Our household range has no entry-level robot vacuum cleaner, and shops are asking for one for flats with hard floors and thin rugs.
Please design a floor robot that sweeps, sucks and wipes in one pass, for buyers who choose on price.

1. Volume: 60,000 a year. It is a cheap product, so cost matters in every piece.
2. It picks up dust, hair and crumbs, clears along skirting boards on both sides, and wipes with a washable damp cloth.
3. The body is at most 360 mm across; soft sweeping parts may reach further. It drives under furniture with 95 mm of clearance and weighs at most 2 kg.
4. It travels at 0.25 m/s or more, and crosses floor edges of 5 mm with the cloth fitted.
5. It runs on a nominal 7.4 V, as our other cordless goods do, draws 12 W on average and cleans for 1.6 hours on a charge.
6. It charges within 7 hours from the mains adapter that we already buy: 10 V, 0.6 A, with a 5.5 x 2.1 mm barrel plug.
7. It holds 0.1 kg of dust in at least 150 ml. The owner empties it and changes the filter and cloth without tools.
8. It notices furniture ahead at a push of 3 N or less, and does not drive off stairs.
9. One switch on top cuts all drives.
10. It survives a hand leaning on the middle of its top with 100 N, and a blow of 120 N on its front when it meets a wall at full speed.

## Design

**What the floor and the owner ask**

1. **Load cases.** I take 5 N on each driven tyre, from a robot of about 1.6 kg on three points. Lifting a 30 mm tyre radius over a square 5 mm edge takes 5 N x √(5 x 55) mm = 83 mN m. A hand pressing 100 N at the centre adds up to 38 N to each tyre and 26 N to the castor, depending on how the castor is turned. Energy is 12 W x 1.6 h = 19.2 Wh.

**Staying on the floor without suspension**

2. **Three points.** Two fixed wheels stand 37 mm behind the centre, 242 mm apart, and a castor stands 112 mm ahead of it. Three points always touch, so the wheels need no springs. Sprung wheels would grip better on rough ground, but each adds an arm, a spring and a flexing lead.

3. **A cloth that floats.** A rigid mop would lift the unsprung wheels at every edge. The plate therefore slides on two pegs, 6.8 mm up and 2 mm down. Two springs of 0.1 N/mm, pressed by 9 mm, give 1.8 N; with the plate's weight that is about 2 N on the floor. Its rim is ramped, and two hooks let it pull off downward.

4. **Low pieces.** The belly is 12 mm up. Brush hubs and nozzle hang to 7 mm, above a 5 mm edge, and both are ramped.

**Bringing dirt to a narrow slot**

5. **Two side brushes, no roller.** A roller brush needs its own drive and bearings, and winds up hair. Two brushes at x = ±104 mm with a radius of 84 mm sweep a width of 376 mm and feed a slot 72 mm wide, which itself passes over the 40 mm between them. One brush would stop 20 mm short of the centre line and leave the other side unswept. A radius of 101 mm would reach the slot, but the tufts would then pass under the side drop sensors; at 84 mm they end 11 mm short of the slot.

6. **Air way.** Air rises through a chimney into the bin, passes a round pleated filter, and goes down to a fan behind. The slot narrows to 48 x 11 mm at the chimney's foot, where 3 l/s gives about 6 m/s: enough for dust, hair and crumbs, not for coarse grit. The 3 l/s is assumed; what the fan moves through filter and duct has yet to be measured. The chimney ends 6.5 mm below the bin's cover and keeps the dust in without a flap. The bin lifts out upward and sits on two foam gaskets.

**Torque in the room beside the bin**

| Axis | Need | What the drive gives |
|---|---|---|
| Wheel | 83 mN m at an edge | 2.5 mN m x 51.84 = 130, about 100 after losses |
| Brush | 35 mN m, an allowance of 0.42 N at the tips | 1.5 mN m x 32.4 = 49, about 35 after losses |
| Fan | up to 2.5 mN m at 14,000 rpm | 2.5 mN m, direct |

7. **Wheel gearbox.** Motor, gearbox and wheel lie on one line between the bin's well and the rim. Two planetary stages, each 1 + 62/10 = 7.2, give 51.84. At the 0.3 N m peak each planet pin carries 0.3 / (3 x 0.009) = 11 N, and each tooth half of that. A spur train with a last gear of the same 9 mm radius would put 33 N on one tooth: about 42 MPa at module 0.5 and the planets' 4.5 mm width, against about 7 MPa here. At 100 rpm the 60 mm wheel runs at 0.31 m/s.

8. **Output shaft.** A headed steel shaft, 5.97 mm across, runs in an oil-soaked bronze bush. The wheel's middle is 4.6 mm outside the bush, so 43 N bends the shaft to about 16 MPa where its drilled hexagon begins. Wheels and brushes share shaft and bush.

9. **Brush gearbox.** The lower torque suits three flat spur stages, 3.6 x 3 x 3. The motor stands upright on the case.

**Feeling walls and stairs**

10. **Bumper.** It slides 4 mm on two slotted tabs round acetal bushes. Two springs of 0.2 N/mm are pressed 4 mm at rest. A flag breaks a light barrier after 1.2 ± 0.6 mm, so the latest trip is at 2 x 0.2 x 5.8 = 2.3 N. At full travel five ribs land on the chassis, and the bushes take no blow. The bumper is widest at mid height, so it is moulded as two pieces and welded.

11. **Drop sensors.** Three infrared sensors look down: ahead of the castor, and outside and ahead of each wheel. The front one is 32 mm ahead of the castor's contact, which leaves 0.1 s at full speed. The side ones are 32 mm ahead of the axle and leave as much; 15 mm, all that longer brushes would allow, would leave 0.05 s.

**Power and leads**

12. **Battery.** The mean current is 0.75 A for the fan, 4 x 0.2 A for wheels and brushes and 0.05 A for logic: 1.6 A. Two 2.6 Ah lithium cells in series hold 19.2 Wh. The top rocker breaks the supply to all drives. A linear charger is cheapest; at 0.53 A it turns about 2 W into heat while the cells are low.

13. **Leads.** The battery and fan leads pass the bin's well in moulded forks, and no lead crosses a moving joint. Battery and rocker have 10 A plugs, the wheels 2 A plugs of a smaller series, so a wheel lead fits no supply socket. A loop lets each wheel unit down for a new tyre.

**Covers**

14. **Shell.** Chassis and top shell part at z = 40 mm, where the body is widest, so both leave their moulds freely. The lid lifts off at a finger notch; magnets hold it and a tongue sets its one position. This saves a hinge. A rib under the lid presses the bin on its gaskets, and the bin has four rests below it.

**Making, at 60,000 a year**

- Outer covers, chassis, bin, wheels and fan housing: injection-moulded ABS, with walls of about 2 mm and mostly 0.6 to 1° draft. The tools pay back at this volume.
- Gears: moulded acetal and nylon. Acetal runs against nylon in most meshes. Gates lie off the teeth.
- Brush hubs: moulded polypropylene, welded shut over bought tufts.
- Tyres and filter foot: pressed rubber. Scraper lip: extruded. Gaskets and cloth: die-cut.
- Output shafts: cold headed, tapped and ground on the journal.
- Bought: motors, cells, bushes, switch, sensors, magnets, plugs and screws.

**Assembly**

1. Build the wheel units, brush drives and fan.
2. Fit windows, drop sensors, castor and nozzle to the chassis.
3. Screw in the brush drives from above; put the wheel units in from below, each under a cover with two screws.
4. Fit the fan, main board, plugs and battery.
5. Plug in the finished top and close it with six screws from below.
6. Slide on the bumper, then add brushes, mop, bin and lid.

The owner lifts out the bin, pulls the filter off its spigot, peels off the cloth and snaps out the castor roller. To reach the battery, service pulls off the mop, then undoes the bumper's two screws and the shell's six.

**Check against the brief**

- Volume: met by the processes. Cost: not costed; pieces, tools and assembly have to be priced before release.
- Pick-up, edge cleaning and wiping: to be tested, above all whether dirt crosses the 11 mm between brush tips and slot.
- Body 320 mm across: met. Height 85.5 mm with the stretched tyres: met. Mass 1.5 to 1.6 kg by estimate: met; to be weighed.
- Speed 0.31 m/s: met.
- Edge of 5 mm: going forwards, clearances suffice, and so does torque: the cloth's drag comes on top of the 83 mN m, but the drive gives up to 0.3 N m for a moment. In reverse it is missed: the mop's ramp ends 4.2 mm up, so its upright rim butts against the edge. Before release the rim must be made higher, and its ramp run on past 5 mm with the damp cloth pressed flat. With a cloth of 2 mm that takes a rim 7 mm high, which leaves 5 mm of the plate's 6.8 mm of lift and nothing for tipping over the edge, so more room under the belly has to be worked out with it. The model still shows the low rim and short ramp. From standstill the tyres need a friction of 0.66 for their own climb, and about 0.5 plus the cloth's drag to push the castor up, so grip is to be tested.
- 7.4 V: met. 12 W and 1.6 h: by calculation with new cells, 2.6 / 1.6 = 1.6 h, and no reserve for ageing; to be tested. An aged pack will fall short, so this stays open: it takes cells of more capacity, or the client's agreement that 1.6 h is meant for new ones, which isn't in yet.
- Charging: 2.6 / 0.53 = 4.9 h plus the final taper; to be tested.
- Dust: about 180 ml round the filter, met. Emptying, filter and cloth without tools: met.
- Bumper: 2.3 N from the springs, which leaves 0.7 N for friction; to be tested, above all at the sides.
- Stairs: to be tested. Stopping within the side sensors' 32 mm takes 1.6 kg x (0.31 m/s)² / (2 x 0.032 m) = 2.4 N, a quarter of the load on the driven tyres before any delay. Within 15 mm it would take 5 N, half that load. The brush tips pass only 0.8 mm from the side sensors' panes, so the test must include splayed tufts, which could be taken for floor. Nothing looks down behind, so reversing must stay on ground just crossed.
- Switch: met. If every drive peaks at once it carries 2 + 2 x 0.97 + 2 x 0.9 + 0.1 = 5.8 A, close to its rated 6 A, so the controller must keep the fan's start apart from the other peaks.
- 100 N on top: the lid's rib presses nearly over the bin's two front rests, which see about 7 MPa; lid, shell and the deck under the rests are to be tested.
- 120 N in front: one rib alone would see about 4 MPa; the welded seam and chassis wall are to be tested.

Other trade-offs: the brushes need a screwdriver to come off, and the wheels have no seal beyond the closed, greased gearbox.

design.py (build123d, millimetres) builds the pieces and their assembly, and ends with product, the parts list, where each made piece names the folder of its shop programs. Its other words: bodies: what moves as one, the first standing still; joins: how the copies of a body hold; joints: a tree, each at 0 in the pose drawn; stops: copies that meet at the end of a range; couples: gears, screws, belts and cables; rolls: how it runs on the floor; springs: their two ends; cables: drawn only; order: each copy with the way it comes from, and how far; show: about six seconds of the product at work; along: threaded on before the wire is fixed; limbs: a latch, tab or flap that bends as part of its piece; yearly: how many are made in a year; spec: the ratings, loads, sizes and flows of such a product; drives: what moves each axis; tools: tool points with their payload. Part 1 of 3:

FILE: design.py
"""Robot vacuum cleaner. It drives toward -y; +x is its left side. Azimuths count from straight ahead toward +x."""

import math

from build123d import *


DRAFT, FINE_DRAFT, WINDOW_DRAFT = 1, 0.6, 3  # walls; ribs, bosses and bores; windows through which the mould's halves shut on each other
ROOT_ROUND = 0.5  # at the roots of ribs and bosses; inside corners between walls take half the wall
SIDES = (1, -1)  # left, right
PLAY, LEAD_IN = 0.2, 0.4  # between moulded pieces that run on each other; chamfers that guide a piece in

# Body
BODY_R, HEIGHT = 160, 85
SEAM_Z, RIM_R = 40, 42  # the rim is a round about the seam of top shell and chassis
RIM_C, TOP_Z = BODY_R - RIM_R, SEAM_Z + RIM_R
DECK_Z = 76  # under ring and lid; it runs on as the ledge behind the bumper
DOME_C, DOME_R = 115.5, DECK_Z - SEAM_Z  # the body's front, inside the bumper
STEP = [(101, -41.5), (112, -29.3), (128, -21.6), (170, -11.6)]  # where the body steps in for the bumper: an arc, then a line
WALL, TRAY_WALL, RIB = 2.2, 2.4, 1.4  # shells, chassis, ribs
BELLY_Z, CHIN_R = 12, 144.5  # floor clearance, and the underside's front edge
FLOOR_Z = BELLY_Z + TRAY_WALL
TONGUE_W, TONGUE_H, TONGUE_PLAY = 1.1, 2, 0.15  # at the seams

# Ring, lid and controls
RING_R, RING_FRONT_R, RING_BORE_R, RING_TOP, RING_WALL = 116.2, 109, 89.2, 2, 1.6
SEAT_R = RING_R + 0.6
NOTCH_R, NOTCH_Y, DISH_R = 17.5, 88.5, (9, 16.5)  # the ring's finger notch, and foot and rim of the dish in it
LID_R, LID_EDGE_Z, LID_WALL, LID_ROUND = 88.4, 82.6, 2.4, 1.4
LID_KEY, LID_KEY_Y, LID_KEY_H = (16, 1.5), -78, 4  # a tongue: the lid drops in only where magnets and finger lip lie right
MAGNET_D, MAGNET_H, MAGNET_AT = 6, 3, [(64, 0), (-64, 0)]
RECESS_R, RECESS_AZ, RECESS_ROUND = (94.2, 114), 40.4, 8
FASCIA_Z, FASCIA_T, FASCIA_PLAY = 73.5, 1.8, 0.25
FASCIA_FLAT = 0.3  # on the front edge, which leaves room for the gate's vestige
RECESS_Z = FASCIA_Z - FASCIA_T
JACK_R, JACK_AZ, JACK_SIZE, JACK_NOTCH = 103, -26, (9, 11, 13), (3, 4.5)
JACK_MOUTH, JACK_PIN, JACK_DEPTH = 6.4, 2, 9.5  # for a 5.5 x 2.1 barrel plug
LAMP_R, LAMP_AZ, LAMP_D, LAMP_H, LAMP_TOP_Z = 101, 14.3, 5, 8.6, 75.4
LAMP_LEADS, JACK_CONTACT, JACK_HOLE = [(s * 1.27, 0) for s in SIDES], (-JACK_SIZE[0] / 2 - 0.8, 0), 2
ROCKER_Y, ROCKER_RIM, ROCKER_CUT, ROCKER_DEPTH, ROCKER_TILT = -103.5, (21, 15, 2), (19.2, 13), 12.5, 10
ROCKER_TABS, ROCKER_TAB = (0, 7), (0.8, 4.8, 7.5)

# Bumper
BUMPER_EDGE_R, BUMPER_EDGE_AZ = 120.5, 62
BUMPER_END = [(113.5, -45.5, -42), (124, -37.2, -68), (170, -21.7, -71)]  # from the inner edge an arc, then a line: x, y and the way inward
BUMPER_LIP, BUMPER_LIP_T, BUMPER_ROUND = 4, 1.8, 2
PIP_D, PIP_H, PIP_RISE, PIP_PITCH, PIPS = 7, 1.1, 38, 34.5, 5
BAND_Z = (34, 42)
FLUTES, FLUTE_PITCH, FLUTE_D, FLUTE_DEPTH = 71, 2.2, 3.4, 1.4
SKIRT_Z, SKIRT_R, SKIRT_BELLY = 17, 152.5, (157.6, 25)
SKIRT_BORE_R = BODY_R - FLUTE_DEPTH - WALL
TRAVEL, SWAY, SLOT_SPARE = 4, 1.6, 0.6  # straight back, the room to each side for rocking, and what is left of the guide slots
BUFFER_AZ, BUFFER_T = (-32, -9, 0, 9, 32), 1.6  # at full travel these ribs land on the chassis's wall over their whole height
TAB_X, TAB_W, TAB_T, TAB_END_Y = 48, 24, 2.8, -110  # slotted guide tabs
FINGER_W, FINGER_Y, FINGER_ROOT, FINGER_NOTCH_L = 3, -85, (6.6, 12), 4.6  # each tab's finger carries a spring and ends in a flag
GUIDE_Y, GUIDE_D, GUIDE_FLANGE_D, GUIDE_FLANGE_T = -124, 7, 16, 2
SPRING_D, SPRING_WIRE, SPRING_COILS, SPRING_FREE, SPRING_SEAT_Y = 8.5, 0.5, 6, 22, -92
SPRING_FITTED, SPRING_Z = SPRING_SEAT_Y - TAB_END_Y, SKIRT_Z + TAB_T / 2
CHANNEL_Z = SKIRT_Z + TAB_T + PLAY
BARRIER, BARRIER_SLOT = (13, 6, 11), (5, 8)  # slotted light barrier ITR9608-F, under the main board
BEAM_Y, TRIP, FLAG_W = -77, 1.2, 1.3  # a flag breaks its beam after 1.2 +- 0.6 of the travel, and runs on without touching

# Screws: diameter, length, head diameter, head height; tapping screws take a pilot of 0.8 d
SHELL_SCREW, UNIT_SCREW, COVER_SCREW = (2.9, 13, 5.5, 2.4), (2.6, 9.5, 4.9, 2.16), (2.2, 6.5, 4.2, 1.83)
COVER_PILOT_L, CORE_D = 6.5, 2.8
GEARBOX_SCREW, CASTOR_SCREW = (2.2, 20, 4.2, 1.83), (2.9, 9.5, 5.5, 2.4)
MOTOR_SCREW, HUB_SCREW = (2.5, 5, 5, 2.1), (3, 8, 5.6, 2.4)
BOSS_D, SMALL_BOSS_D, SHELL_BOSS_D = 6, 5.2, 7
POSTS = [(s * x, y) for x, y in ((68, -104), (98, -16), (52, 100)) for s in SIDES]  # the six screws of the shell
POST_D, POST_BORE, POST_Z = 10.8, 7.6, 60
RING_SCREWS = [(s * x, y) for x, y in ((84, -52), (78, 62)) for s in SIDES]
RING_SCREW_Z = DECK_Z - 2  # a spot face, which leaves the screws two diameters of thread

# Motors: can diameter, can length, shaft length
LONG_MOTOR, FLAT_MOTOR = (24.4, 30.8, 12), (32, 19.5, 9)
LONG_KNURL, FLAT_KNURL, KNURL_TEETH = (5.8, 10), (3.8, 8), 10  # from and to, along the shaft
MOTOR_SHAFT_D, MOTOR_BOSS, MOTOR_HOLES, MOTOR_TAG_X, MOTOR_TAG = 2, (6.2, 1.6), [(8.5, 0), (-8.5, 0)], 8, (0.4, 2.4, 3.5)
PLATE_T = 2  # whatever a motor is screwed to

# Gears: small ones are shifted out, large ones in
MODULE, PRESSURE_ANGLE, SHIFT, BACKLASH = 0.5, 20, 0.25, 0.1
SUN_TEETH, PLANET_TEETH, RING_TEETH, PLANET_ANGLES = 10, 26, 62, (0, 120, 240)
SPUR_TEETH, CLUSTER_TEETH = 36, 12
STAGE_RATIO = 1 + RING_TEETH / SUN_TEETH
PLANET_R, GEAR_W, PLANET_PIN_D = MODULE * (SUN_TEETH + PLANET_TEETH) / 2, 5, 3
PINION_BORE = MOTOR_SHAFT_D - 0.02  # 23 MPa of hoop stress; the shaft's fine knurl carries the torque
GATE_ROOM = 0.5  # a gate leaves a vestige up to this high, which must lie free
PLANET_W = GEAR_W - GATE_ROOM  # a collar on each of the carrier's pins takes up the rest
PLANET_CORE, OUTPUT_CORE = (6, 8.8, 1.5), (11.6, 14.2, 2.2)  # grooves that keep the walls even: inside, outside, depth

# Output shaft of wheels and brushes, in a flanged sintered bush 6 x 10 x 10
BUSH_BORE, BUSH_D, BUSH_L, BUSH_FLANGE_T = 6, 10, 10, 2
SEAT_D, SEAT_L, SEAT_LAND = BUSH_D - 0.09, BUSH_L - BUSH_FLANGE_T, 3  # each bush is pressed, and also shut in by its flange
SHAFT_D, SHAFT_HEAD_AF, SHAFT_HEAD_H, SHAFT_HEX_AF, SHAFT_HEX_L = BUSH_BORE - 0.03, 8, 3, 5, 6
JOURNAL_L, SHAFT_THREAD_L, SHAFT_DRILL_L, HEX_PLAY = BUSH_L + 0.5, 7.5, 9.5, 0.1
SHAFT_LEADS = (0.7, 0.5)  # chamfers on the corners of head and tip
BUSH_BOSS_D, NOSE_STEP_D, HUB_BOSS_D, HUB_WEB, HUB_SINK_D = 14, 18, 10, 2, 6.6

# Wheel unit; heights along its axis from the motor's face
AXLE_Y, WHEEL_D, TRACK, WHEEL_W = 37, 60, 242, 18
AXLE_Z = WHEEL_D / 2
RIM_D, RIM_WALL, FLANGE_D, FLANGE_T, TREADS, TREAD_DEPTH, TREAD_W, TYRE_STRETCH = 50, 1.8, 53, 1.5, 36, 1.2, 2, 1.6
TYRE_Z = FLANGE_T + 0.1  # the tyre lies between two flanges
TYRE_W = WHEEL_W - 2 * TYRE_Z
GEARBOX_D, EAR_D, MOTOR_PLATE_H, RING_H, COLLAR_D, COLLAR_H = 36, 6, 5.4, 6.8, 4, 1
COLLAR_SEAT = (COLLAR_D + 0.4, COLLAR_D + 0.1)  # a slot toward the axis: it centres by its flanks, however the pieces shrink
EAR_AT = [(a * (GEARBOX_D - EAR_D) / 2, b * (GEARBOX_D - EAR_D) / 2) for a in SIDES for b in SIDES]
CARRIER_D, CARRIER_T, PILOT_D, NOSE_BORE, NOSE_EAR_H = 24, 2, 2.5, 30, 2.6
STAGE_Z = [MOTOR_PLATE_H + PLAY + k * (GEAR_W + CARRIER_T + 2 * PLAY) for k in (0, 1)]
CARRIER_Z = [z + GEAR_W + PLAY for z in STAGE_Z]
NOSE_Z = MOTOR_PLATE_H + 2 * RING_H
NECK_Z = CARRIER_Z[1] + CARRIER_T + SHAFT_HEAD_H  # under the shaft's head
GEARBOX_L = NECK_Z + PLAY + PLATE_T
WHEEL_Z = GEARBOX_L + 3.6
WHEEL_HUB_Z = NECK_Z + JOURNAL_L - WHEEL_Z
MOTOR_X = TRACK / 2 - WHEEL_Z - WHEEL_W / 2
CRADLE_X, LEAD_OPENING, WHEEL_ROOM, FLANGE_ROOM = 47, (7, 22), 2.5, 1.9
CRADLE_W, CRADLE_DRAFT = GEARBOX_D + 1.8, 1.3  # its sides hold the gearbox's upper ears, and stand clear of the gates at the axle's height
WHEEL_COVER_T, WHEEL_COVER_SCREWS, SADDLE_X = 2, [(90, 23), (90, -23)], 60

# Side brushes
BRUSH_X, BRUSH_Y, TUFTS, BRUSH_ANGLE = 104, -80, 6, (-10, 48)  # the right brush mirrors the left one's place
BRUSH_R = 84  # trimmed even, 55 past the rim: clear of the other brush, the castor, the tyres and the drop sensors
HUB_D, HUB_Z, HUB_TOP_Z, HUB_WALL, HUB_SLOPE, CAP_SLOPE = 34, 7, 15, 1.6, 45, 12  # its cone rides up a floor edge
HUB_WELL_D, HUB_ROOF_Z = 47.5, HUB_TOP_Z + 0.8  # the cap turns in a well of the chassis
TUFT_TIP_W, TUFT_ROOT, TUFT_ROOT_R, TUFT_SLOT_W = 22, (4, 8.2, 3.2), 11.5, 7.4  # the fused root lies in a pocket of the hub
STRAND_D, STRAND_PITCH, STRAND_ROWS = (0.85, 1.5), 0.9, (7, 6, 7)
TUFT_Z = HUB_Z + HUB_WALL
CAP_Z = TUFT_Z + TUFT_ROOT[2]

# Brush drive; x runs from the output shaft to the motor, heights from the case's underside
CASE_Z, CASE_TURN, CASE_W, CASE_H, CASE_WALL = 26.4, 110, 26.8, 15.6, 2
CLUSTER_X = [k * MODULE * (SPUR_TEETH + CLUSTER_TEETH) / 2 for k in (1, 2)]
BRUSH_MOTOR_X = CLUSTER_X[1] + MODULE * (SPUR_TEETH + SUN_TEETH) / 2
CASE_EARS, CASE_SCREWS, CASE_SPIGOT = [(6, 17.5), (6, -17.5), (55.5, 0)], [(20, 14.8), (20, -14.8)], 1.3
OUTPUT_Z, OUTPUT_W, OUTPUT_CAP, STUB_D = CASE_WALL + PLAY, 4, (13, 1.6), 3.5
STUB_SEAT_Z, STUB_RELIEF_D = (-2.4, 0.5), 1.9  # the stub's bearing, from the cover's underside, and a pocket in its floor over the gear's gate
CLUSTER_Z, CLUSTER_PINION_W, CLUSTER_W, BRUSH_PINION_Z = (2.3, 5.7), 4.8, 3, 9.1
PIN_D, PIN_L, PIN_Z, PIN_BOSS_D = 2, 18, -1.6, 4.4
PIN_SEAT_D, PIN_SLOT_L = PIN_D + 0.05, PIN_D + 0.5  # the cover takes the first pin in a hole, and the second in a slot toward it

# Castor: it leads the brush hubs onto a floor edge, and climbs 6.5 mm; its swivel is greased
CASTOR_Y, CASTOR_TRAIL, ROLLER_D, ROLLER_W, ROLLER_WALL = -112, 6, 26, 8, 2
CASTOR_WELL_D, CASTOR_ROOF_Z, CASTOR_BOSS_Z = 40.4, 30, 40
FORK_D, FORK_T, SPIGOT_D, AXLE_PIN_D, AXLE_PIN_L, WASHER = 30, 2.4, 6.5, 3, 14, (3.2, 9, 0.8)
FORK_Z, AXLE_PIN_BORE = CASTOR_ROOF_Z - 0.6 - FORK_T, AXLE_PIN_D - 0.04
AXLE_SEAT_R, AXLE_BARB, AXLE_FINGER = AXLE_PIN_D / 2 + 0.08, 0.5, (1.8, 11)  # the roller pulls out downward with its pin, to be cleared of hair

# Air way: slot, chimney, bin, filter, duct, fan, vents
SLOT_Y, SLOT_MOUTH, SLOT_WAIST, SLOT_TOP, SLOT_ROUND = -10, (72, 12), (60, 11.5), (48, 11), 4  # 3 litres a second rise at 6 m/s in the chimney
NOZZLE_Z, NOZZLE_T, NOZZLE_PLATE, NOZZLE_PLATE_Y, SKID_PITCH = 7, 2.6, (88, 30), -9, 15
NOZZLE_SCREWS = [(s * 47, SLOT_Y) for s in SIDES]
LIP_Y, LIP_L, LIP_TIP, LIP_Z = 0.5, 80, 1, 0.5
LIP_BLADE, LIP_HEAD = (LIP_L, 1.4), (LIP_L, 6, 1.1)
OUTLET_Y, OUTLET_D, DUCT_W, DUCT_Z, DUCT_LIP = 34, 26, 32, 23, (1.2, 1.5)
AIR_DECK, AIR_DECK_Y, AIR_DECK_T = (76, 88), 20, 2
AIR_DECK_Z = DUCT_Z + AIR_DECK_T
AIR_DECK_SCREWS, BIN_RESTS = [(32, 12), (-32, 12), (39, 110), (-32, 132)], [(s * 31, y) for s in SIDES for y in (22, 52)]
FAN_Y, VOLUTE_Z, VOLUTE_WALL, VOLUTE_LEDGE, VOLUTE_EXIT = 105, 36.5, 1.8, 0.7, (42, 18)
VOLUTE = [(29, 30), (30.7, -45), (32.4, -120), (34.2, 165), (36, 90)]  # radius and angle, from the tongue round to the exit
FAN_COVER_AT = [(33.6, -30), (36.2, -150), (38.9, 105)]  # radius and angle
IMPELLER_D, IMPELLER_Z, IMPELLER_T, IMPELLER_HUB, BLADES, BLADE_H, BLADE_T = 54, 32.3, 1.4, (5.6, 4), 9, 5.4, 1.3
BLADE = [(13.2, 0), (17.8, 17), (22.4, 31)]  # radius and angle: swept back, and as long as the motor's rated torque allows
EYE_D, SHROUD_T, WELD_GROOVE = 23, 1.4, 0.3
VENT_R, VENT_W, VENT_AZ, VENT_PITCH, VENTS = (137, 153), 3, 126, 2.5, 15
GASKET_T, GASKET_W, BEAD_W, BEAD_H = 3, 5, 2.2, 1.6  # soft foam, 5 kPa at this squeeze: 3 N against the lid's magnets of 14 N

BIN, BIN_Y, BIN_Z, BIN_TOP_Z, BIN_WALL = (83, 97), 19.5, 28.5, 72, 1.8
BIN_ROUND = (8, 18)  # front and rear corners: back to front it stops on the deck
CHIMNEY_Z, GRIP_W, GRIP_Z, LUG, BIN_LIP_H = 65.5, 26, 81, (0.45, 12), 4
LUG_LAND = (0.55, 0.85)  # ramps of 45 degrees below and 30 above: the cover pulls off with about 10 N
LATCH_WINDOW = (LUG[1] + 0.6, BIN_WALL - 0.1)
WELL_PLAY, WELL_WALL, WELL_Z = 0.5, 1.8, 30
FILTER_D, FILTER_SPIGOT_D, FILTER_END_T, FILTER_RIM_H, FILTER_WALL = 44, 29, 1.5, 4, 1.2
FILTER_STRETCH = 0.8  # the rubber foot seals on the bin's spigot, and holds there with about 10 N
PLEATS, PLEAT_R, PLEAT_T, MESH_T = 28, (16.8, 20.2), 0.7, 0.3
FILTER_Z = BIN_Z + BIN_WALL
FILTER_TOP_Z = BIN_TOP_Z - 0.5
PLEAT_H = FILTER_TOP_Z - FILTER_Z - 2 * FILTER_END_T

# Mop: it floats on two pegs, and two springs and its weight press it on the floor with 2 N
MOP_R, MOP_Y, MOP_W, MOP_ROUND, MOP_WALL, MOP_RAMP = 136, 68, 200, 8, 2, 2
CLOTH_T, TAPE, TAPE_Y = 2, (100, 50, 1.2), 97
MOP_Z = CLOTH_T + TAPE[2]  # the cloth lies on the floor
MOP_TOP_Z = MOP_Z + MOP_WALL
MOP_LIFT, MOP_DROOP = BELLY_Z - MOP_TOP_Z, 2  # the castor may rise 9 mm before the plate meets the belly
MOP_PEG_X, MOP_PEG_Y, MOP_PEG_D, MOP_PEG_Z = 67, 101, 10.5, 24
PEG_SHOULDER_Z, PEG_TAPER = 14, 5  # the pegs are guided at the sleeves' mouths and taper above, so that the plate tips 5 degrees over an edge
MOP_PEGS = [(s * MOP_PEG_X, MOP_PEG_Y) for s in SIDES]
SLEEVE_D, SLEEVE_WALL, SLEEVE_Z = MOP_PEG_D + 0.35, 1.8, 48
MOP_SPRING_D, MOP_SPRING_WIRE, MOP_SPRING_COILS, MOP_SPRING_FREE, MOP_SPRING_FITTED = 8, 0.5, 13, 33, SLEEVE_Z - MOP_PEG_Z
MOP_SPRING_BORE = MOP_SPRING_D - 2 * MOP_SPRING_WIRE
SPRING_SPIGOT_D = MOP_SPRING_BORE + 0.25  # it opens the end coil, at 420 MPa
MOP_HOOK_X, MOP_HOOK, MOP_BARB, MOP_SLOT, MOP_CATCH_Z = 81, (1.8, 9.5), (0.95, 0.8), (3.1, 12), 20  # each hook pulls out with about 8 N
HOOK_PLAY, HOOK_WINDOW = 0.15, 6

# Battery of two 18650 cells, boards and sensors
BATTERY, BATTERY_AT, BAY_Z, BAY_WALL, PAD, PAD_SQUEEZE = (68, 19, 37), (-73, 80), 38, 1.8, (44, 12, 5), 1.5
BATTERY_RIBS = [(BATTERY_AT[0] + x, BATTERY_AT[1]) for x in (-2, 14)]
BOARD_T, BOARD_HOLE, POWER_PIN_HOLE = 1.6, 2.7, 1.7
MAIN_BOARD, MAIN_Y, MAIN_Z = (124, 48), -57, 27  # the light barriers' beams lie 8.7 under it, in the middle of the flags
MAIN_HOLES, MAIN_PROPS = [(a * 58.5, b * 19) for a in SIDES for b in SIDES], [(s * 14, b * 13) for s in SIDES for b in SIDES]
SERIES = {  # JST connectors: pitch, length beyond the outer pins, width, heights of socket and plug, their wire's diameter, amperes
    "PH": (2, 3.9, 4.5, 6, 8, 1.2, 2), "XH": (2.5, 4.9, 5.75, 7, 9.8, 1.2, 3), "VH": (3.96, 3.9, 8.5, 9.4, 16.5, 1.9, 10)}
CONNECTORS = {  # series and ways: no plug fits a socket of another duty
    "Small two-way": ("PH", 2), "Two-way": ("XH", 2), "Three-way": ("XH", 3), "Four-way": ("XH", 4), "Battery": ("VH", 3), "Switch": ("VH", 2)}
PLUGS = {  # connector, and place on the main board
    "battery": ("Battery", -33, 18), "rocker": ("Switch", -21, 7), "panel": ("Four-way", -28, -19),
    "left wheel": ("Small two-way", 46, 19), "right wheel": ("Small two-way", -46, 19), "fan": ("Two-way", 35, 19),
    "left brush": ("Two-way", 55, -7), "right brush": ("Two-way", -55, -7),
    "left drop": ("Three-way", 55, 6), "right drop": ("Three-way", -55, 6), "front drop": ("Three-way", 22, -19)}
PANEL_R, PANEL_AZ, PANEL_TOP_Z = (88, 114), (-41, 41), FASCIA_Z - 0.5 - JACK_SIZE[2]
PANEL_SCREWS_AT, PANEL_PADS, PAD_HOLE = [(103, -36), (103, 36)], [(-28 + 2.54 * k, -89) for k in range(4)], 1
DROPS = [((0, -138.5), 0), ((141, 5), -90), ((-141, 5), -90)]  # place and turn: ahead of the castor, and outside and ahead of each wheel
DROP_BOARD, DROP_HOLES, DROP_PADS = (32, 8.6), [(12.5, 0), (-12.5, 0)], [(7.6, 2.54 * k) for k in (-1, 0, 1)]
SENSOR, SENSOR_PEGS, SENSOR_PEG_D = (10.2, 5.8, 7), [(0, 1.9), (0, -1.9)], 2.5  # TCRT5000, which reaches 15 mm
WINDOW, WINDOW_T, BAFFLE_T = (6.2, 8), 1.2, 1.2  # a pane each for emitter and receiver, flush with the belly, and a bar between them
DROP_Z = BELLY_Z + WINDOW_T + 0.3 + SENSOR[2]  # the sensor's face is 13.5 above the floor
CLIP_X, CLIP_GAP, CLIP_Z = 62, 7, 55  # forks for the leads on the cradles
WHEEL_LEAD_LOOP = [(-42, 47), (-30, 47), (-24.5, 53), (-30, 59), (-38, 59), (-46, 59), (-51.5, 65), (-46, 71), (-34, 71), (-18, 68)]  # y from the axle, and z


# Features and outlines that many pieces share

UP = (Align.CENTER, Align.CENTER, Align.MIN)
CENTRE = [(0, 0)]


def tan(degrees):
    return math.tan(math.radians(degrees))


def polar(radius, angle):
    return radius * math.cos(math.radians(angle)), radius * math.sin(math.radians(angle))


def round_body(radius, azimuth):
    return polar(radius, azimuth - 90)


def flipped(point):
    return -point[0], point[1]


def carried(place, points):
    """Points of a unit's plan, where the unit stands."""
    return [tuple((place * Pos(*point)).position)[:2] for point in points]


def level(z):
    return Plane.XY.offset(z)


def pilot(screw):
    return round(0.8 * screw[0], 1)


def clearance(screw):
    return screw[0] + 0.3


def post(d, z0, z1, places=CENTRE, draft=FINE_DRAFT, mode=Mode.ADD):
    """Round posts, d across at z0, that narrow toward z1."""
    height = abs(z1 - z0)
    with Locations(*[Location((x, y, z0), (0 if z1 > z0 else 180, 0, 0)) for x, y in places]):
        if draft:
            Cone(d / 2, d / 2 - height * tan(draft), height, align=UP, mode=mode)
        else:
            Cylinder(d / 2, height, align=UP, mode=mode)


def bore(d, z0, z1, places=CENTRE, draft=0):
    post(d, z0, z1, places, draft, Mode.SUBTRACT)


def lead_in(d, mouth, way, places=CENTRE, size=LEAD_IN):
    """Chamfers the mouths of holes that run up (way 1) or down (way -1) from there."""
    bore(d + 2 * size, mouth, mouth + way * (size + 0.05), places, 45)


def lead_on(r, end, way, size=LEAD_IN):
    """Chamfers the end of a spigot, hexagon or gear of that outer radius, which runs up or down from there."""
    with BuildSketch(Plane.XZ) as section:
        Polygon((r - size, end), (r + 0.1, end), (r + 0.1, end + way * (size + 0.1)), align=None)
    revolve(section.sketch, Axis.Z, mode=Mode.SUBTRACT)


def drafted(height, draft=DRAFT, mode=Mode.ADD, sketch=None):
    """Extrudes a level sketch up or down, narrowing by the draft."""
    way, solids = math.copysign(1, height), []
    for solid in extrude(sketch, abs(height), dir=(0, 0, way), mode=Mode.PRIVATE).solids():
        box = solid.bounding_box()
        walls = [face for face in solid.faces() if abs(face.normal_at().Z) < 0.5]
        solids.append(solid.draft(walls, Plane((0, 0, box.min.Z if way > 0 else box.max.Z), z_dir=(0, 0, way)), draft) if draft else solid)
    add(solids, mode=mode)


def block(size, z0, z1, places=CENTRE, corner=0, draft=FINE_DRAFT, mode=Mode.ADD, grow=0):
    """Rectangular pads or pockets, of that size at z0, that narrow toward z1. Places are points or Locations."""
    with BuildSketch(level(z0)) as plan:
        with Locations(*places):
            if corner:
                RectangleRounded(size[0] + 2 * grow, size[1] + 2 * grow, corner + grow)
            else:
                Rectangle(size[0] + 2 * grow, size[1] + 2 * grow)
    drafted(z1 - z0, draft, mode, plan.sketch)


def inside_corners(part):
    """The edges at which two faces meet in a sharp inside corner."""
    normals, corners = {}, ShapeList()
    for face in part.faces():
        for edge in face.edges():
            normal = face.normal_at(edge @ 0.5)
            if edge in normals and normal.cross(normals[edge]).dot(edge % 0.5) < -0.3:
                corners.append(edge)
            normals[edge] = normal
    return corners


def corners_at(part, z):
    """The inside corners that lie at that height."""
    return inside_corners(part).filter_by(lambda edge: all(abs((edge @ t).Z - z) < 0.01 for t in (0, 0.5, 1)))


def hexagon(across, z0, z1, mode=Mode.ADD, draft=0):
    with BuildSketch(level(z0)) as plan:
        RegularPolygon(across / 2, 6, major_radius=False)
    drafted(z1 - z0, draft, mode, plan.sketch)


def head_socket(mouth, floor):
    """The hexagon that takes an output shaft's head."""
    hexagon(SHAFT_HEAD_AF + HEX_PLAY, mouth, floor, Mode.SUBTRACT)
    lead_in(SHAFT_HEAD_AF + HEX_PLAY, mouth, math.copysign(1, floor - mouth), size=2 * LEAD_IN)


def sector(r0, r1, az0, az1, corner=0):
    """Part of a ring round the body's centre."""
    middle = (az0 + az1) / 2
    with BuildSketch() as plan:
        with BuildLine():
            for r in (r0, r1):
                ThreePointArc(*[round_body(r, az) for az in (az0, middle, az1)])
            for az in (az0, az1):
                Line(round_body(r0, az), round_body(r1, az))
        make_face()
        if corner:
            fillet(plan.vertices(), corner)
    return plan.sketch


def teeth_outline(teeth, shift, root, tip, thinning):
    """Involute teeth between two radii, the first on +x."""
    angle = math.radians(PRESSURE_ANGLE)
    base = MODULE * teeth / 2 * math.cos(angle)

    def half(r):
        roll = math.acos(min(base / r, 1))
        return math.degrees((math.pi / 2 + 2 * shift * math.tan(angle) - thinning / MODULE) / teeth + math.tan(angle) - angle - math.tan(roll) + roll)

    start = max(root, base)
    flank, pitch = (start, start + 0.4 * (tip - start), tip), 360 / teeth
    with BuildLine() as tooth:
        for side in SIDES:
            ThreePointArc(*[polar(r, side * half(r)) for r in flank])
            if start > root:
                Line(polar(root, side * half(root)), polar(start, side * half(start)))
        ThreePointArc(polar(tip, -half(tip)), (tip, 0), polar(tip, half(tip)))
        ThreePointArc(polar(root, half(root)), polar(root, pitch / 2), polar(root, pitch - half(root)))
    with BuildSketch() as plan:
        make_face([edge.rotate(Axis.Z, k * pitch) for k in range(teeth) for edge in tooth.edges()])
    return plan.sketch


def gear(teeth, z0, z1, entering=()):
    """entering: the ends at which it slides into mesh; there its teeth are chamfered."""
    r = MODULE * teeth / 2
    shift, addendum = (SHIFT, 1.1) if teeth < 17 else (-SHIFT, 0.6)
    extrude(Pos(0, 0, z0) * teeth_outline(teeth, shift, r + MODULE * (shift - 1.25), r + MODULE * addendum, BACKLASH / 2), z1 - z0, dir=(0, 0, 1))
    for end in entering:
        lead_on(r + MODULE * addendum, end, 1 if end == z0 else -1)


def cored_ring(inside, outside, face, floor):
    """A groove between a gear's hub and its rim."""
    with BuildSketch(level(face)) as plan:
        Circle(outside / 2)
        Circle(inside / 2, mode=Mode.SUBTRACT)
    drafted(floor - face, 2, Mode.SUBTRACT, plan.sketch)


def meshed(turn, teeth, toward, other):
    """The turn of a gear of other teeth that lies in that direction from a gear with this turn."""
    return toward + 180 + 180 / other - (turn - toward) * teeth / other


def cored_pilots(top, underside, places):
    """Pilots for cover screws in tall bosses, which are cored out from below."""
    bore(pilot(COVER_SCREW) + 0.1, top, top - COVER_PILOT_L, places, DRAFT)
    bore(CORE_D, underside, top - COVER_PILOT_L - 1.5, places, DRAFT)


def motor_seat(z0, z1, at=(0, 0), turn=0):
    """Holes for a motor's boss and its two screws."""
    bore(MOTOR_BOSS[0] + 0.1, z0, z1, [at])
    bore(clearance(MOTOR_SCREW), z0, z1, carried(Pos(*at) * Rot(0, 0, turn), MOTOR_HOLES))


def bush_seat(mouth, end):
    way = math.copysign(1, end - mouth)
    bore(SEAT_D, mouth, end)
    bore(SEAT_D + 1, mouth, mouth + way * 0.5, draft=45)


def shaft_socket(mouth, floor, outside):
    """A hub's hexagon for the output shaft, and the sunk seat of its screw."""
    web = floor + math.copysign(HUB_WEB, floor - mouth)
    hexagon(SHAFT_HEX_AF + 2 * HEX_PLAY, mouth, floor, Mode.SUBTRACT, FINE_DRAFT)
    lead_in(SHAFT_HEX_AF + 2 * HEX_PLAY, mouth, math.copysign(1, floor - mouth), size=0.6)
    bore(clearance(HUB_SCREW), floor, web)
    bore(HUB_SINK_D, outside, web, draft=DRAFT)


CASE_PLACES = [Pos(s * BRUSH_X, BRUSH_Y, CASE_Z) * Rot(0, 0, 90 + s * (CASE_TURN - 90)) for s in SIDES]
DROP_PLACES = [Pos(*at) * Rot(0, 0, turn) for at, turn in DROPS]
WINDOW_PLACES = [place * Rot(0, 0, turn) * Pos((BAFFLE_T + WINDOW[0] + PLAY) / 2, 0) for place in DROP_PLACES for turn in (0, 180)]
JACK_PLACE = Pos(*round_body(JACK_R, JACK_AZ)) * Rot(0, 0, JACK_AZ)
JACK_TAGS = carried(JACK_PLACE, [(0, 0), JACK_CONTACT])
LAMPS = [round_body(LAMP_R, s * LAMP_AZ) for s in SIDES]
PANEL_SCREWS = [round_body(*at) for at in PANEL_SCREWS_AT]
FAN_COVER_SCREWS = [polar(*at) for at in FAN_COVER_AT]
WHEEL_COVER_BOSSES = [(s * x, AXLE_Y + y) for s in SIDES for x, y in WHEEL_COVER_SCREWS]
GUIDES = [(s * TAB_X, GUIDE_Y) for s in SIDES]
MAIN_PLACE = Pos(0, MAIN_Y, MAIN_Z)
BRUSH_AXES = [(s * BRUSH_X, BRUSH_Y) for s in SIDES]
BARRIERS = [(x, BEAM_Y - MAIN_Y) for x, y in GUIDES]  # on the main board
MOP_HOOKS = [Pos(s * MOP_HOOK_X, MOP_PEG_Y) * Rot(0, 0, 90 - s * 90) for s in SIDES]


# The outside


def dome(centre, radius):
    """A disc on the seam whose rim is a quarter round."""
    with BuildPart() as body:
        with BuildSketch(Plane.YZ):
            with BuildLine():
                Polyline((centre, SEAM_Z + radius), (0, SEAM_Z + radius), (0, SEAM_Z), (centre + radius, SEAM_Z))
                CenterArc((centre, SEAM_Z), radius, 0, 90)
            make_face()
        revolve(axis=Axis.Z)
    return body.part


def rear_plan(inset=0):
    """All that lies behind the step."""
    a, b, c, d = [(x, y + 1.1 * inset) for x, y in STEP]
    with BuildSketch() as plan:
        with BuildLine():
            ThreePointArc(a, b, c)
            Polyline(c, d, (d[0], d[0]), (-d[0], d[0]), flipped(d), flipped(c))
            ThreePointArc(flipped(c), flipped(b), flipped(a))
            Polyline(flipped(a), (0, a[1] - 20), a)
        make_face()
    return plan.sketch


def recess_plan(grow=0, outer=RECESS_R[1]):
    spread = RECESS_AZ + math.degrees(grow / JACK_R)
    return sector(RECESS_R[0] - grow, outer + grow, -spread, spread, RECESS_ROUND + grow)


def shell_body(inset=0):
    with BuildPart() as body:
        add(dome(RIM_C, RIM_R - inset))
        drafted(RIM_R + 1, DRAFT, Mode.INTERSECT, Pos(0, 0, SEAM_Z) * rear_plan(inset))
        bore(2 * (SEAT_R + inset), TOP_Z, SEAM_Z - 1, draft=DRAFT)
        add(dome(DOME_C, DOME_R - inset))
    return body.part


def bin_plan(z, grow=0):
    with BuildSketch(level(z)) as plan:
        with Locations((0, BIN_Y)):
            Rectangle(BIN[0] + 2 * grow, BIN[1] + 2 * grow)
        for end, corner in zip((0, -1), BIN_ROUND):
            fillet(plan.vertices().group_by(Axis.Y)[end], corner + grow)
    return plan.sketch


def bin_well(grow, z0, z1, mode=Mode.ADD):
    """The bin's outline, grown, on the draft of its walls."""
    drafted(z1 - z0, DRAFT, mode, bin_plan(z0, grow + (z0 - BIN_TOP_Z) * tan(DRAFT)))


def seam_tongues(grow=0, inward=0, mode=Mode.ADD):
    for r, az0, az1 in ((BODY_R, 88, 272), (DOME_C + DOME_R, -78, 78)):
        plan = sector(r - TRAY_WALL - inward, r - TRAY_WALL + TONGUE_W + grow, az0 - grow, az1 + grow)
        drafted(TONGUE_H + grow, 0, mode, Pos(0, 0, SEAM_Z) * plan)


def finger_dish(inset=0, lower=0):
    """The deck rises into the ring's notch as a hollow cone."""
    foot, height = DECK_Z - lower, TOP_Z - DECK_Z - 0.5
    with BuildPart() as dish:
        with BuildSketch(level(foot - 0.5)) as plan:
            with Locations((0, NOTCH_Y)):
                Circle(NOTCH_R - PLAY - inset)
            Circle(RING_BORE_R + inset, mode=Mode.SUBTRACT)
        drafted(height + 0.5, sketch=plan.sketch)
        with Locations((0, NOTCH_Y, foot)):
            Cone(*DISH_R, height, align=UP, mode=Mode.SUBTRACT)
    return dish.part


def make_top_shell():
    under, recess_under = DECK_Z - WALL, RECESS_Z - RING_TOP
    with BuildPart() as shell:
        add(shell_body())
        fillet(inside_corners(shell.part), ROOT_ROUND)  # deep in the gaps to ring and bumper
        add(shell_body(WALL), mode=Mode.SUBTRACT)
        fillet(inside_corners(shell.part).filter_by(lambda edge: edge.length > 4 * WALL), ROOT_ROUND)  # no larger, or the painted face sinks
        seam_tongues(TONGUE_PLAY, 1, Mode.SUBTRACT)
        add(finger_dish())
        add(finger_dish(RING_WALL, WALL), mode=Mode.SUBTRACT)  # cored from below
        # control recess, open under each control
        drafted(recess_under - under - 0.5, DRAFT, sketch=Pos(0, 0, under + 0.5) * recess_plan(RING_TOP))
        drafted(RECESS_Z - DECK_Z, DRAFT, Mode.SUBTRACT, Pos(0, 0, DECK_Z) * recess_plan())
        block((ROCKER_CUT[0] + 4, ROCKER_CUT[1] + 1), recess_under, RECESS_Z, [(0, ROCKER_Y)], 1, 0, Mode.SUBTRACT)
        block((JACK_SIZE[0] + JACK_NOTCH[0], JACK_SIZE[1]), recess_under, RECESS_Z, [JACK_PLACE * Pos(-JACK_NOTCH[0] / 2, 0)], 0, 0, Mode.SUBTRACT, 0.5)
        bore(LAMP_D + 2, recess_under, RECESS_Z, LAMPS)
        post(SMALL_BOSS_D, recess_under, PANEL_TOP_Z, PANEL_SCREWS)
        bore(pilot(COVER_SCREW) + 0.1, PANEL_TOP_Z, recess_under, PANEL_SCREWS, FINE_DRAFT)
        # well for the bin
        bin_well(WELL_PLAY + WELL_WALL, under, WELL_Z)
        fillet(corners_at(shell.part, under), WALL / 2)
        bin_well(WELL_PLAY, DECK_Z, WELL_Z, Mode.SUBTRACT)
        # pocket for the lid's tongue
        pocket, pocket_z = (LID_KEY[0] + 2 * PLAY, LID_KEY[1] + 2), DECK_Z - LID_KEY_H - 0.5
        block(pocket, under, pocket_z - RIB, [(0, LID_KEY_Y)], draft=DRAFT, grow=RIB)
        block(pocket, DECK_Z, pocket_z, [(0, LID_KEY_Y)], draft=DRAFT, mode=Mode.SUBTRACT)
        # bosses, magnet seats and the ribs that hold the battery down
        post(SHELL_BOSS_D, under + 0.2, POST_Z, POSTS)
        bore(pilot(SHELL_SCREW) + 0.1, POST_Z, under - 1, POSTS, FINE_DRAFT)
        bore(clearance(COVER_SCREW), under - 1, DECK_Z, RING_SCREWS)
        bore(SMALL_BOSS_D, under - 1, RING_SCREW_Z, RING_SCREWS)
        post(MAGNET_D + 3.4, under, DECK_Z - MAGNET_H - 1.6, MAGNET_AT)
        bore(MAGNET_D + 0.1, DECK_Z, DECK_Z - MAGNET_H, MAGNET_AT)
        block((RIB + 0.3, PAD[1]), under + 0.5, FLOOR_Z + BATTERY[2] + PAD[2] - PAD_SQUEEZE, BATTERY_RIBS)
    return shell.part


def ring_plan(inset=0):
    with BuildSketch() as plan:
        add(rear_plan(0.6 + 1.2 * inset))
        Circle(RING_FRONT_R - inset)
        Circle(RING_R - inset, mode=Mode.INTERSECT)
        add(recess_plan(0.1 + inset, BODY_R), mode=Mode.SUBTRACT)
        if not inset:
            fillet([v for v in plan.vertices() if Vector(v).length > RING_FRONT_R - 0.1 and v.Y < -1], 1.5)
        Circle(RING_BORE_R + inset, mode=Mode.SUBTRACT)
        with Locations((0, NOTCH_Y)):
            Circle(NOTCH_R + inset, mode=Mode.SUBTRACT)
    return plan.sketch


def make_trim_ring():
    height = TOP_Z - DECK_Z
    with BuildPart() as ring:
        drafted(height, sketch=ring_plan())
        fillet(ring.faces().sort_by(Axis.Z)[-1].edges(), 0.5)
        drafted(height - RING_TOP, DRAFT, Mode.SUBTRACT, ring_plan(RING_WALL))  # hollow from below
        post(SMALL_BOSS_D, height - RING_TOP, 0, RING_SCREWS)
        bore(pilot(COVER_SCREW), 0, height - 1, RING_SCREWS)
    return ring.part


def lid_body(inset):
    edge, crown, r = LID_EDGE_Z - DECK_Z - inset, HEIGHT - DECK_Z - inset, LID_R - inset
    with BuildPart() as body:
        with BuildSketch(Plane.XZ) as section:
            with BuildLine():
                TangentArc((0, crown), (r - edge * tan(DRAFT), edge), tangent=(1, 0))
                Polyline((r - edge * tan(DRAFT), edge), (r, 0), (0, 0), (0, crown))
            make_face()
            fillet(section.vertices().sort_by(Axis.X)[-2], LID_ROUND - inset / 3)
        revolve(axis=Axis.Z)
    return body.part


def finger_lip(mode=Mode.ADD):
    block((1.6 * NOTCH_R, 12), 0, LID_EDGE_Z - DECK_Z - LID_WALL - 1, [(0, LID_R - 2)], draft=5, mode=mode)


def make_lid():
    inside = LID_EDGE_Z - DECK_Z - LID_WALL
    with BuildPart() as lid:
        add(lid_body(0))
        add(lid_body(LID_WALL), mode=Mode.SUBTRACT)
        finger_lip(Mode.SUBTRACT)
        post(MAGNET_D + 3, inside + 2, PLAY, MAGNET_AT)
        bore(MAGNET_D + 0.1, PLAY, PLAY + MAGNET_H, MAGNET_AT)
        bore(MAGNET_D - 1.6, PLAY + MAGNET_H, inside + 1.2, MAGNET_AT)
        block((BIN[0] + 4, 1.2), inside + 2.6, GRIP_Z - DECK_Z, [(0, BIN_Y)])  # rib that presses the bin on its gaskets
        block(LID_KEY, inside + 1.5, -LID_KEY_H, [(0, LID_KEY_Y)])
        chamfer(lid.faces().sort_by(Axis.Z)[0].edges().filter_by(Axis.Y), LID_KEY_H - 1)
    return lid.part


def make_fascia():
    with BuildPart() as fascia:
        with BuildSketch():
            add(recess_plan(-FASCIA_PLAY))
            split(bisect_by=Plane.XZ.offset(RECESS_R[1] - FASCIA_PLAY - FASCIA_FLAT), keep=Keep.BOTTOM)
            with Locations((0, ROCKER_Y)):
                Rectangle(ROCKER_CUT[0] + 0.2, ROCKER_CUT[1], mode=Mode.SUBTRACT)
            with Locations(*LAMPS):
                Circle(LAMP_D / 2 + 0.15, mode=Mode.SUBTRACT)
            with Locations(JACK_PLACE):
                Rectangle(JACK_SIZE[0] + 0.6, JACK_SIZE[1] + 0.6, mode=Mode.SUBTRACT)
                with Locations((-JACK_SIZE[0] / 2, 0)):
                    Rectangle(2 * JACK_NOTCH[0], JACK_NOTCH[1], mode=Mode.SUBTRACT)
        extrude(amount=FASCIA_T)
    return fascia.part


def bumper_room(inset=0, mode=Mode.INTERSECT):
    """Trims to the bumper's plan: outside its inner edge and ahead of its ends."""
    a = round_body(BUMPER_EDGE_R + inset, BUMPER_EDGE_AZ)
    b, c, d = [(x + polar(inset, way)[0], y + polar(inset, way)[1]) for x, y, way in BUMPER_END]
    with BuildSketch(level(SKIRT_Z - 1)) as plan:
        with BuildLine():
            ThreePointArc(flipped(a), (0, -BUMPER_EDGE_R - inset), a)
            ThreePointArc(a, b, c)
            Polyline(c, d, (d[0], -d[0]), (-d[0], -d[0]), flipped(d), flipped(c))
            ThreePointArc(flipped(c), flipped(b), flipped(a))
        make_face()
        fillet([v for v in plan.vertices() if abs(v.X) < c[0] + 1], 12)
    drafted(HEIGHT, FINE_DRAFT, mode, plan.sketch)


def bumper_hollow(inset, lip):
    with BuildPart() as hollow:
        add(dome(RIM_C, RIM_R - inset))
        bumper_room(lip)
    return hollow.part


def pips(depth, mode):
    ball = (PIP_D ** 2 / 4 + PIP_H ** 2) / (2 * PIP_H)
    out, up = polar(RIM_R + PIP_H - ball - depth, PIP_RISE)
    with Locations(*[(*round_body(RIM_C + out, (k - PIPS // 2) * PIP_PITCH), SEAM_Z + up) for k in range(PIPS)]):
        Sphere(ball, rotation=(180, 0, 90), mode=mode)


def make_bumper():
    with BuildPart() as bumper:
        add(dome(RIM_C, RIM_R))
        bumper_room()
        skin = bumper.faces().filter_by(GeomType.TORUS)
        fillet([e for e in skin.edges() if e.center().Z > BAND_Z[1]], BUMPER_ROUND)
        split(bisect_by=level(BAND_Z[1]))
        pips(0, Mode.ADD)
        add(bumper_hollow(WALL, BUMPER_LIP_T), mode=Mode.SUBTRACT)
        pips(WALL + 0.2, Mode.SUBTRACT)  # cored from inside
        add(dome(RIM_C, RIM_R - BUMPER_LIP), mode=Mode.SUBTRACT)
    return bumper.part


def skirt_body(inset=0):
    foot = (BODY_R + 0.1 - inset, BAND_Z[0])
    with BuildPart() as body:
        with BuildSketch(Plane.YZ):
            with BuildLine():
                Polyline((SKIRT_R - inset, SKIRT_Z), (0, SKIRT_Z), (0, BAND_Z[1]), (BODY_R - 0.05 - inset, BAND_Z[1]), foot)
                ThreePointArc(foot, (SKIRT_BELLY[0] - inset, SKIRT_BELLY[1]), (SKIRT_R - inset, SKIRT_Z))
            make_face()
        revolve(axis=Axis.Z)
    return body.part


def make_bumper_skirt():
    spread = (FLUTES - 1) / 2 * FLUTE_PITCH
    with BuildPart() as skirt:
        add(skirt_body())
        with BuildSketch(Plane.YZ):
            with BuildLine():
                knee = (SKIRT_BORE_R - 0.3, SKIRT_BELLY[1] + 3)
                Polyline((SKIRT_R - 2, SKIRT_Z), (0, SKIRT_Z), (0, BAND_Z[1]), (SKIRT_BORE_R, BAND_Z[1]), knee)
                RadiusArc(knee, (SKIRT_R - 2, SKIRT_Z), RIM_R)
            make_face()
        revolve(axis=Axis.Z, mode=Mode.SUBTRACT)
        bumper_room()
        flutes = [round_body(BODY_R - FLUTE_DEPTH + FLUTE_D / 2, k * FLUTE_PITCH - spread) for k in range(FLUTES)]
        bore(FLUTE_D, BAND_Z[1], BAND_Z[0], flutes, DRAFT)
        with BuildPart():  # buffer ribs
            block((BUFFER_T, 14), SKIRT_Z, SEAM_Z - 1, [Pos(*round_body(SKIRT_R, az)) * Rot(0, 0, az) for az in BUFFER_AZ])
            add(skirt_body(FLUTE_DEPTH + 0.4), mode=Mode.INTERSECT)
            add(Pos(0, -TRAVEL) * tray_body(), mode=Mode.SUBTRACT)
        # tongue of the welded seam
        drafted(TONGUE_H, 0, sketch=Pos(0, 0, BAND_Z[1]) * sector(SKIRT_BORE_R, SKIRT_BORE_R + TONGUE_W, -spread, spread))
        with BuildSketch(level(SKIRT_Z)):  # guide tabs, their fingers and flags
            for x, y in GUIDES:
                with Locations((x, TAB_END_Y)):
                    Rectangle(TAB_W, BODY_R, align=(Align.CENTER, Align.MAX))
                    Rectangle(FINGER_W, FINGER_Y - TAB_END_Y, align=(Align.CENTER, Align.MIN))
                    Rectangle(*FINGER_ROOT, align=(Align.CENTER, Align.MIN))  # centres the spring
                    Rectangle(FLAG_W, BEAM_Y - TRIP - TAB_END_Y, align=(Align.CENTER, Align.MIN))
                with Locations((x, y - (TRAVEL + SLOT_SPARE) / 2)):
                    RectangleRounded(GUIDE_D + 0.6, GUIDE_D + TRAVEL + SLOT_SPARE, GUIDE_D / 2 - 0.1, mode=Mode.SUBTRACT)
            Circle(SKIRT_R - 0.2, mode=Mode.INTERSECT)
        extrude(amount=TAB_T)
    return skirt.part


def tray_body(inset=0):
    z, r = BELLY_Z + inset, RIM_R - inset
    with BuildPart() as body:
        with BuildSketch(Plane.YZ):
            with BuildLine():
                heel = (RIM_C + math.sqrt(r ** 2 - (SEAM_Z - z) ** 2), z)
                Polyline(heel, (0, z), (0, SEAM_Z), (RIM_C + r, SEAM_Z))
                RadiusArc((RIM_C + r, SEAM_Z), heel, r)
            make_face()
        revolve(axis=Axis.Z)
        drafted(-SEAM_Z, DRAFT, Mode.INTERSECT, Pos(0, 0, SEAM_Z) * rear_plan(inset))
        lean = math.degrees(math.atan((DOME_C + DOME_R - CHIN_R) / (SEAM_Z - BELLY_Z)))
        post(2 * (DOME_C + DOME_R - inset), SEAM_Z, z, draft=lean)
    return body.part


def arch(radius, x0, x1, corner=0):
    """A vault about the axle, open downward, with draft on its sides and ends, which meet in corners of that radius."""
    y, z = polar(radius, 2)
    foot, below = y + (AXLE_Z + z - BELLY_Z) * tan(2), BELLY_Z - AXLE_Z
    with BuildPart() as vault:
        with BuildSketch(Plane((x0, AXLE_Y, AXLE_Z), (0, 1, 0), (1, 0, 0))):
            with BuildLine():
                Polyline((-y, z), (-foot, below), (foot, below), (y, z))
                ThreePointArc((y, z), (0, radius), (-y, z))
            make_face()
        extrude(amount=x1 - x0)
        block((x1 - x0, 3 * radius), BELLY_Z, HEIGHT, [((x0 + x1) / 2, AXLE_Y)], mode=Mode.INTERSECT)
        if corner:
            fillet(vault.edges().filter_by(lambda edge: edge.center().Z > BELLY_Z + 1 and edge.bounding_box().size.X < 1), corner)
    return vault.part


def cradles(grow=0, corner=0):
    """The rooms of both wheel units: motor, gearbox, nose and wheel."""
    wheel_x, roof, middle = MOTOR_X + WHEEL_Z, AXLE_Z + GEARBOX_D / 2 + grow, [(MOTOR_X + GEARBOX_L / 2, AXLE_Y)]
    with BuildPart() as room:
        block((GEARBOX_L + 1, CRADLE_W), BELLY_Z, roof, middle, grow=grow)
        block((2 * GEARBOX_L, CRADLE_W), BELLY_Z, roof, middle, draft=CRADLE_DRAFT, mode=Mode.INTERSECT, grow=grow)
        if corner:  # but not at the end where the motor plate's edge lies
            fillet(room.edges().filter_by(lambda edge: edge.center().Z > BELLY_Z + 1 and edge.center().X > MOTOR_X + 1), corner)
        add(arch(LONG_MOTOR[0] / 2 + 0.4 + grow, CRADLE_X - grow, MOTOR_X + 2, corner))
        add(arch(NOSE_STEP_D / 2 + 0.3 + grow, wheel_x - 6, wheel_x + 2))
        add(arch(WHEEL_D / 2 + WHEEL_ROOM + grow, wheel_x - FLANGE_ROOM - grow, wheel_x + WHEEL_W + WHEEL_ROOM + grow, corner))
        mirror(about=Plane.YZ)
    return room.part

def lead_openings(mode=Mode.ADD):
    block(LEAD_OPENING, AXLE_Z, AXLE_Z + GEARBOX_D / 2, [(s * (CRADLE_X + 0.5 + LEAD_OPENING[0] / 2), AXLE_Y) for s in SIDES], draft=DRAFT, mode=mode)


def channels(grow=0):
    """The rooms of the bumper's tabs and springs, open downward and forward."""
    with BuildPart() as room:
        back = TAB_END_Y + TRAVEL + 1.4
        block((TAB_W + 2 * SWAY, back + BODY_R), BELLY_Z, CHANNEL_Z + grow, [(x, (back - BODY_R) / 2) for x, y in GUIDES], draft=DRAFT, grow=grow)
        block((SPRING_D + 1.6, SPRING_FITTED + 1.1), BELLY_Z, SPRING_Z + SPRING_D / 2 + 0.5 + grow,
              [(x, SPRING_SEAT_Y - SPRING_FITTED / 2 - 0.45) for x, y in GUIDES], grow=grow)
    return room.part


def finger_notches(mode=Mode.ADD):
    """The bumper's fingers pass the springs' seats through these."""
    width = FINGER_W + 2 * SWAY + 2 * (SPRING_Z - BELLY_Z) * tan(WINDOW_DRAFT)
    block((width, FINGER_NOTCH_L), BELLY_Z, CHANNEL_Z + 1, [(x, SPRING_SEAT_Y + 1.3) for x, y in GUIDES], draft=WINDOW_DRAFT, mode=mode)


def funnel(lower, upper, z0, z1, grow=0, mode=Mode.ADD):
    """Part of the suction slot, between two of its sections."""
    sections = []
    for size, z in ((lower, z0), (upper, z1)):
        with BuildSketch(level(z)) as section:
            with Locations((0, SLOT_Y)):
                RectangleRounded(size[0] + 2 * grow, size[1] + 2 * grow, SLOT_ROUND + grow)
        sections.append(section.sketch)
    loft(sections, ruled=True, mode=mode)


def duct_plan(z, inside, wall):
    """A wall round the duct that leads from the bin's outlet to the fan's eye."""
    with BuildSketch(level(z)) as plan:
        with Locations((0, (OUTLET_Y + FAN_Y) / 2)):
            SlotCenterToCenter(FAN_Y - OUTLET_Y, inside + 2 * wall, rotation=90)
            SlotCenterToCenter(FAN_Y - OUTLET_Y, inside, rotation=90, mode=Mode.SUBTRACT)
    return plan.sketch


def vents(mode=Mode.ADD):
    places = [Pos(*round_body(sum(VENT_R) / 2, az)) * Rot(0, 0, az) for az in (VENT_AZ + k * VENT_PITCH for k in range(VENTS))]
    block((VENT_W, VENT_R[1] - VENT_R[0]), BELLY_Z, SEAM_Z - 16, places, draft=DRAFT, mode=mode)


def mop_slots(grow=0, z0=BELLY_Z, mode=Mode.ADD):
    """The mop's hooks pass up through these, and catch on their rims."""
    offset = MOP_SLOT[0] / 2 - HOOK_PLAY - (2 * MOP_CATCH_Z - BELLY_Z - MOP_Z) * tan(FINE_DRAFT)  # slot and hook both have draft
    block(MOP_SLOT, z0, MOP_CATCH_Z, [place * Pos(offset, 0) for place in MOP_HOOKS], mode=mode, grow=grow)


def mop_sleeves(grow=0, mode=Mode.ADD):
    """The rooms of the mop's pegs and springs, open downward."""
    post(SLEEVE_D + 2 * grow, BELLY_Z, SLEEVE_Z + grow, MOP_PEGS, mode=mode)


def hub_wells(grow=0, mode=Mode.ADD):
    post(HUB_WELL_D + 2 * grow, BELLY_Z, HUB_ROOF_Z + grow, BRUSH_AXES, DRAFT, mode)


def window_seats(mode=Mode.ADD):
    """Each has a notch in both ends for the pane's gate, so that the pane goes in either way round."""
    block(WINDOW, BELLY_Z, BELLY_Z + WINDOW_T, WINDOW_PLACES, draft=0, mode=mode, grow=PLAY / 2)
    block((WINDOW[0] / 2, WINDOW[1] + 2 * GATE_ROOM), BELLY_Z, BELLY_Z + WINDOW_T, WINDOW_PLACES, draft=0, mode=mode, grow=PLAY / 2)


def battery_bay():
    """Its walls, on a patch of the floor."""
    room = (BATTERY[0] + 2 * ROOT_ROUND, BATTERY[1] + 0.6)
    with BuildPart() as bay:
        block(room, FLOOR_Z, BELLY_Z + 1, [BATTERY_AT], draft=0, grow=BAY_WALL + 1)
        block(room, FLOOR_Z, BAY_Z, [BATTERY_AT], 1, grow=BAY_WALL)
        block(room, FLOOR_Z, BAY_Z, [BATTERY_AT], 1, -FINE_DRAFT, Mode.SUBTRACT)
        fillet(inside_corners(bay.part), ROOT_ROUND)
    return bay.part
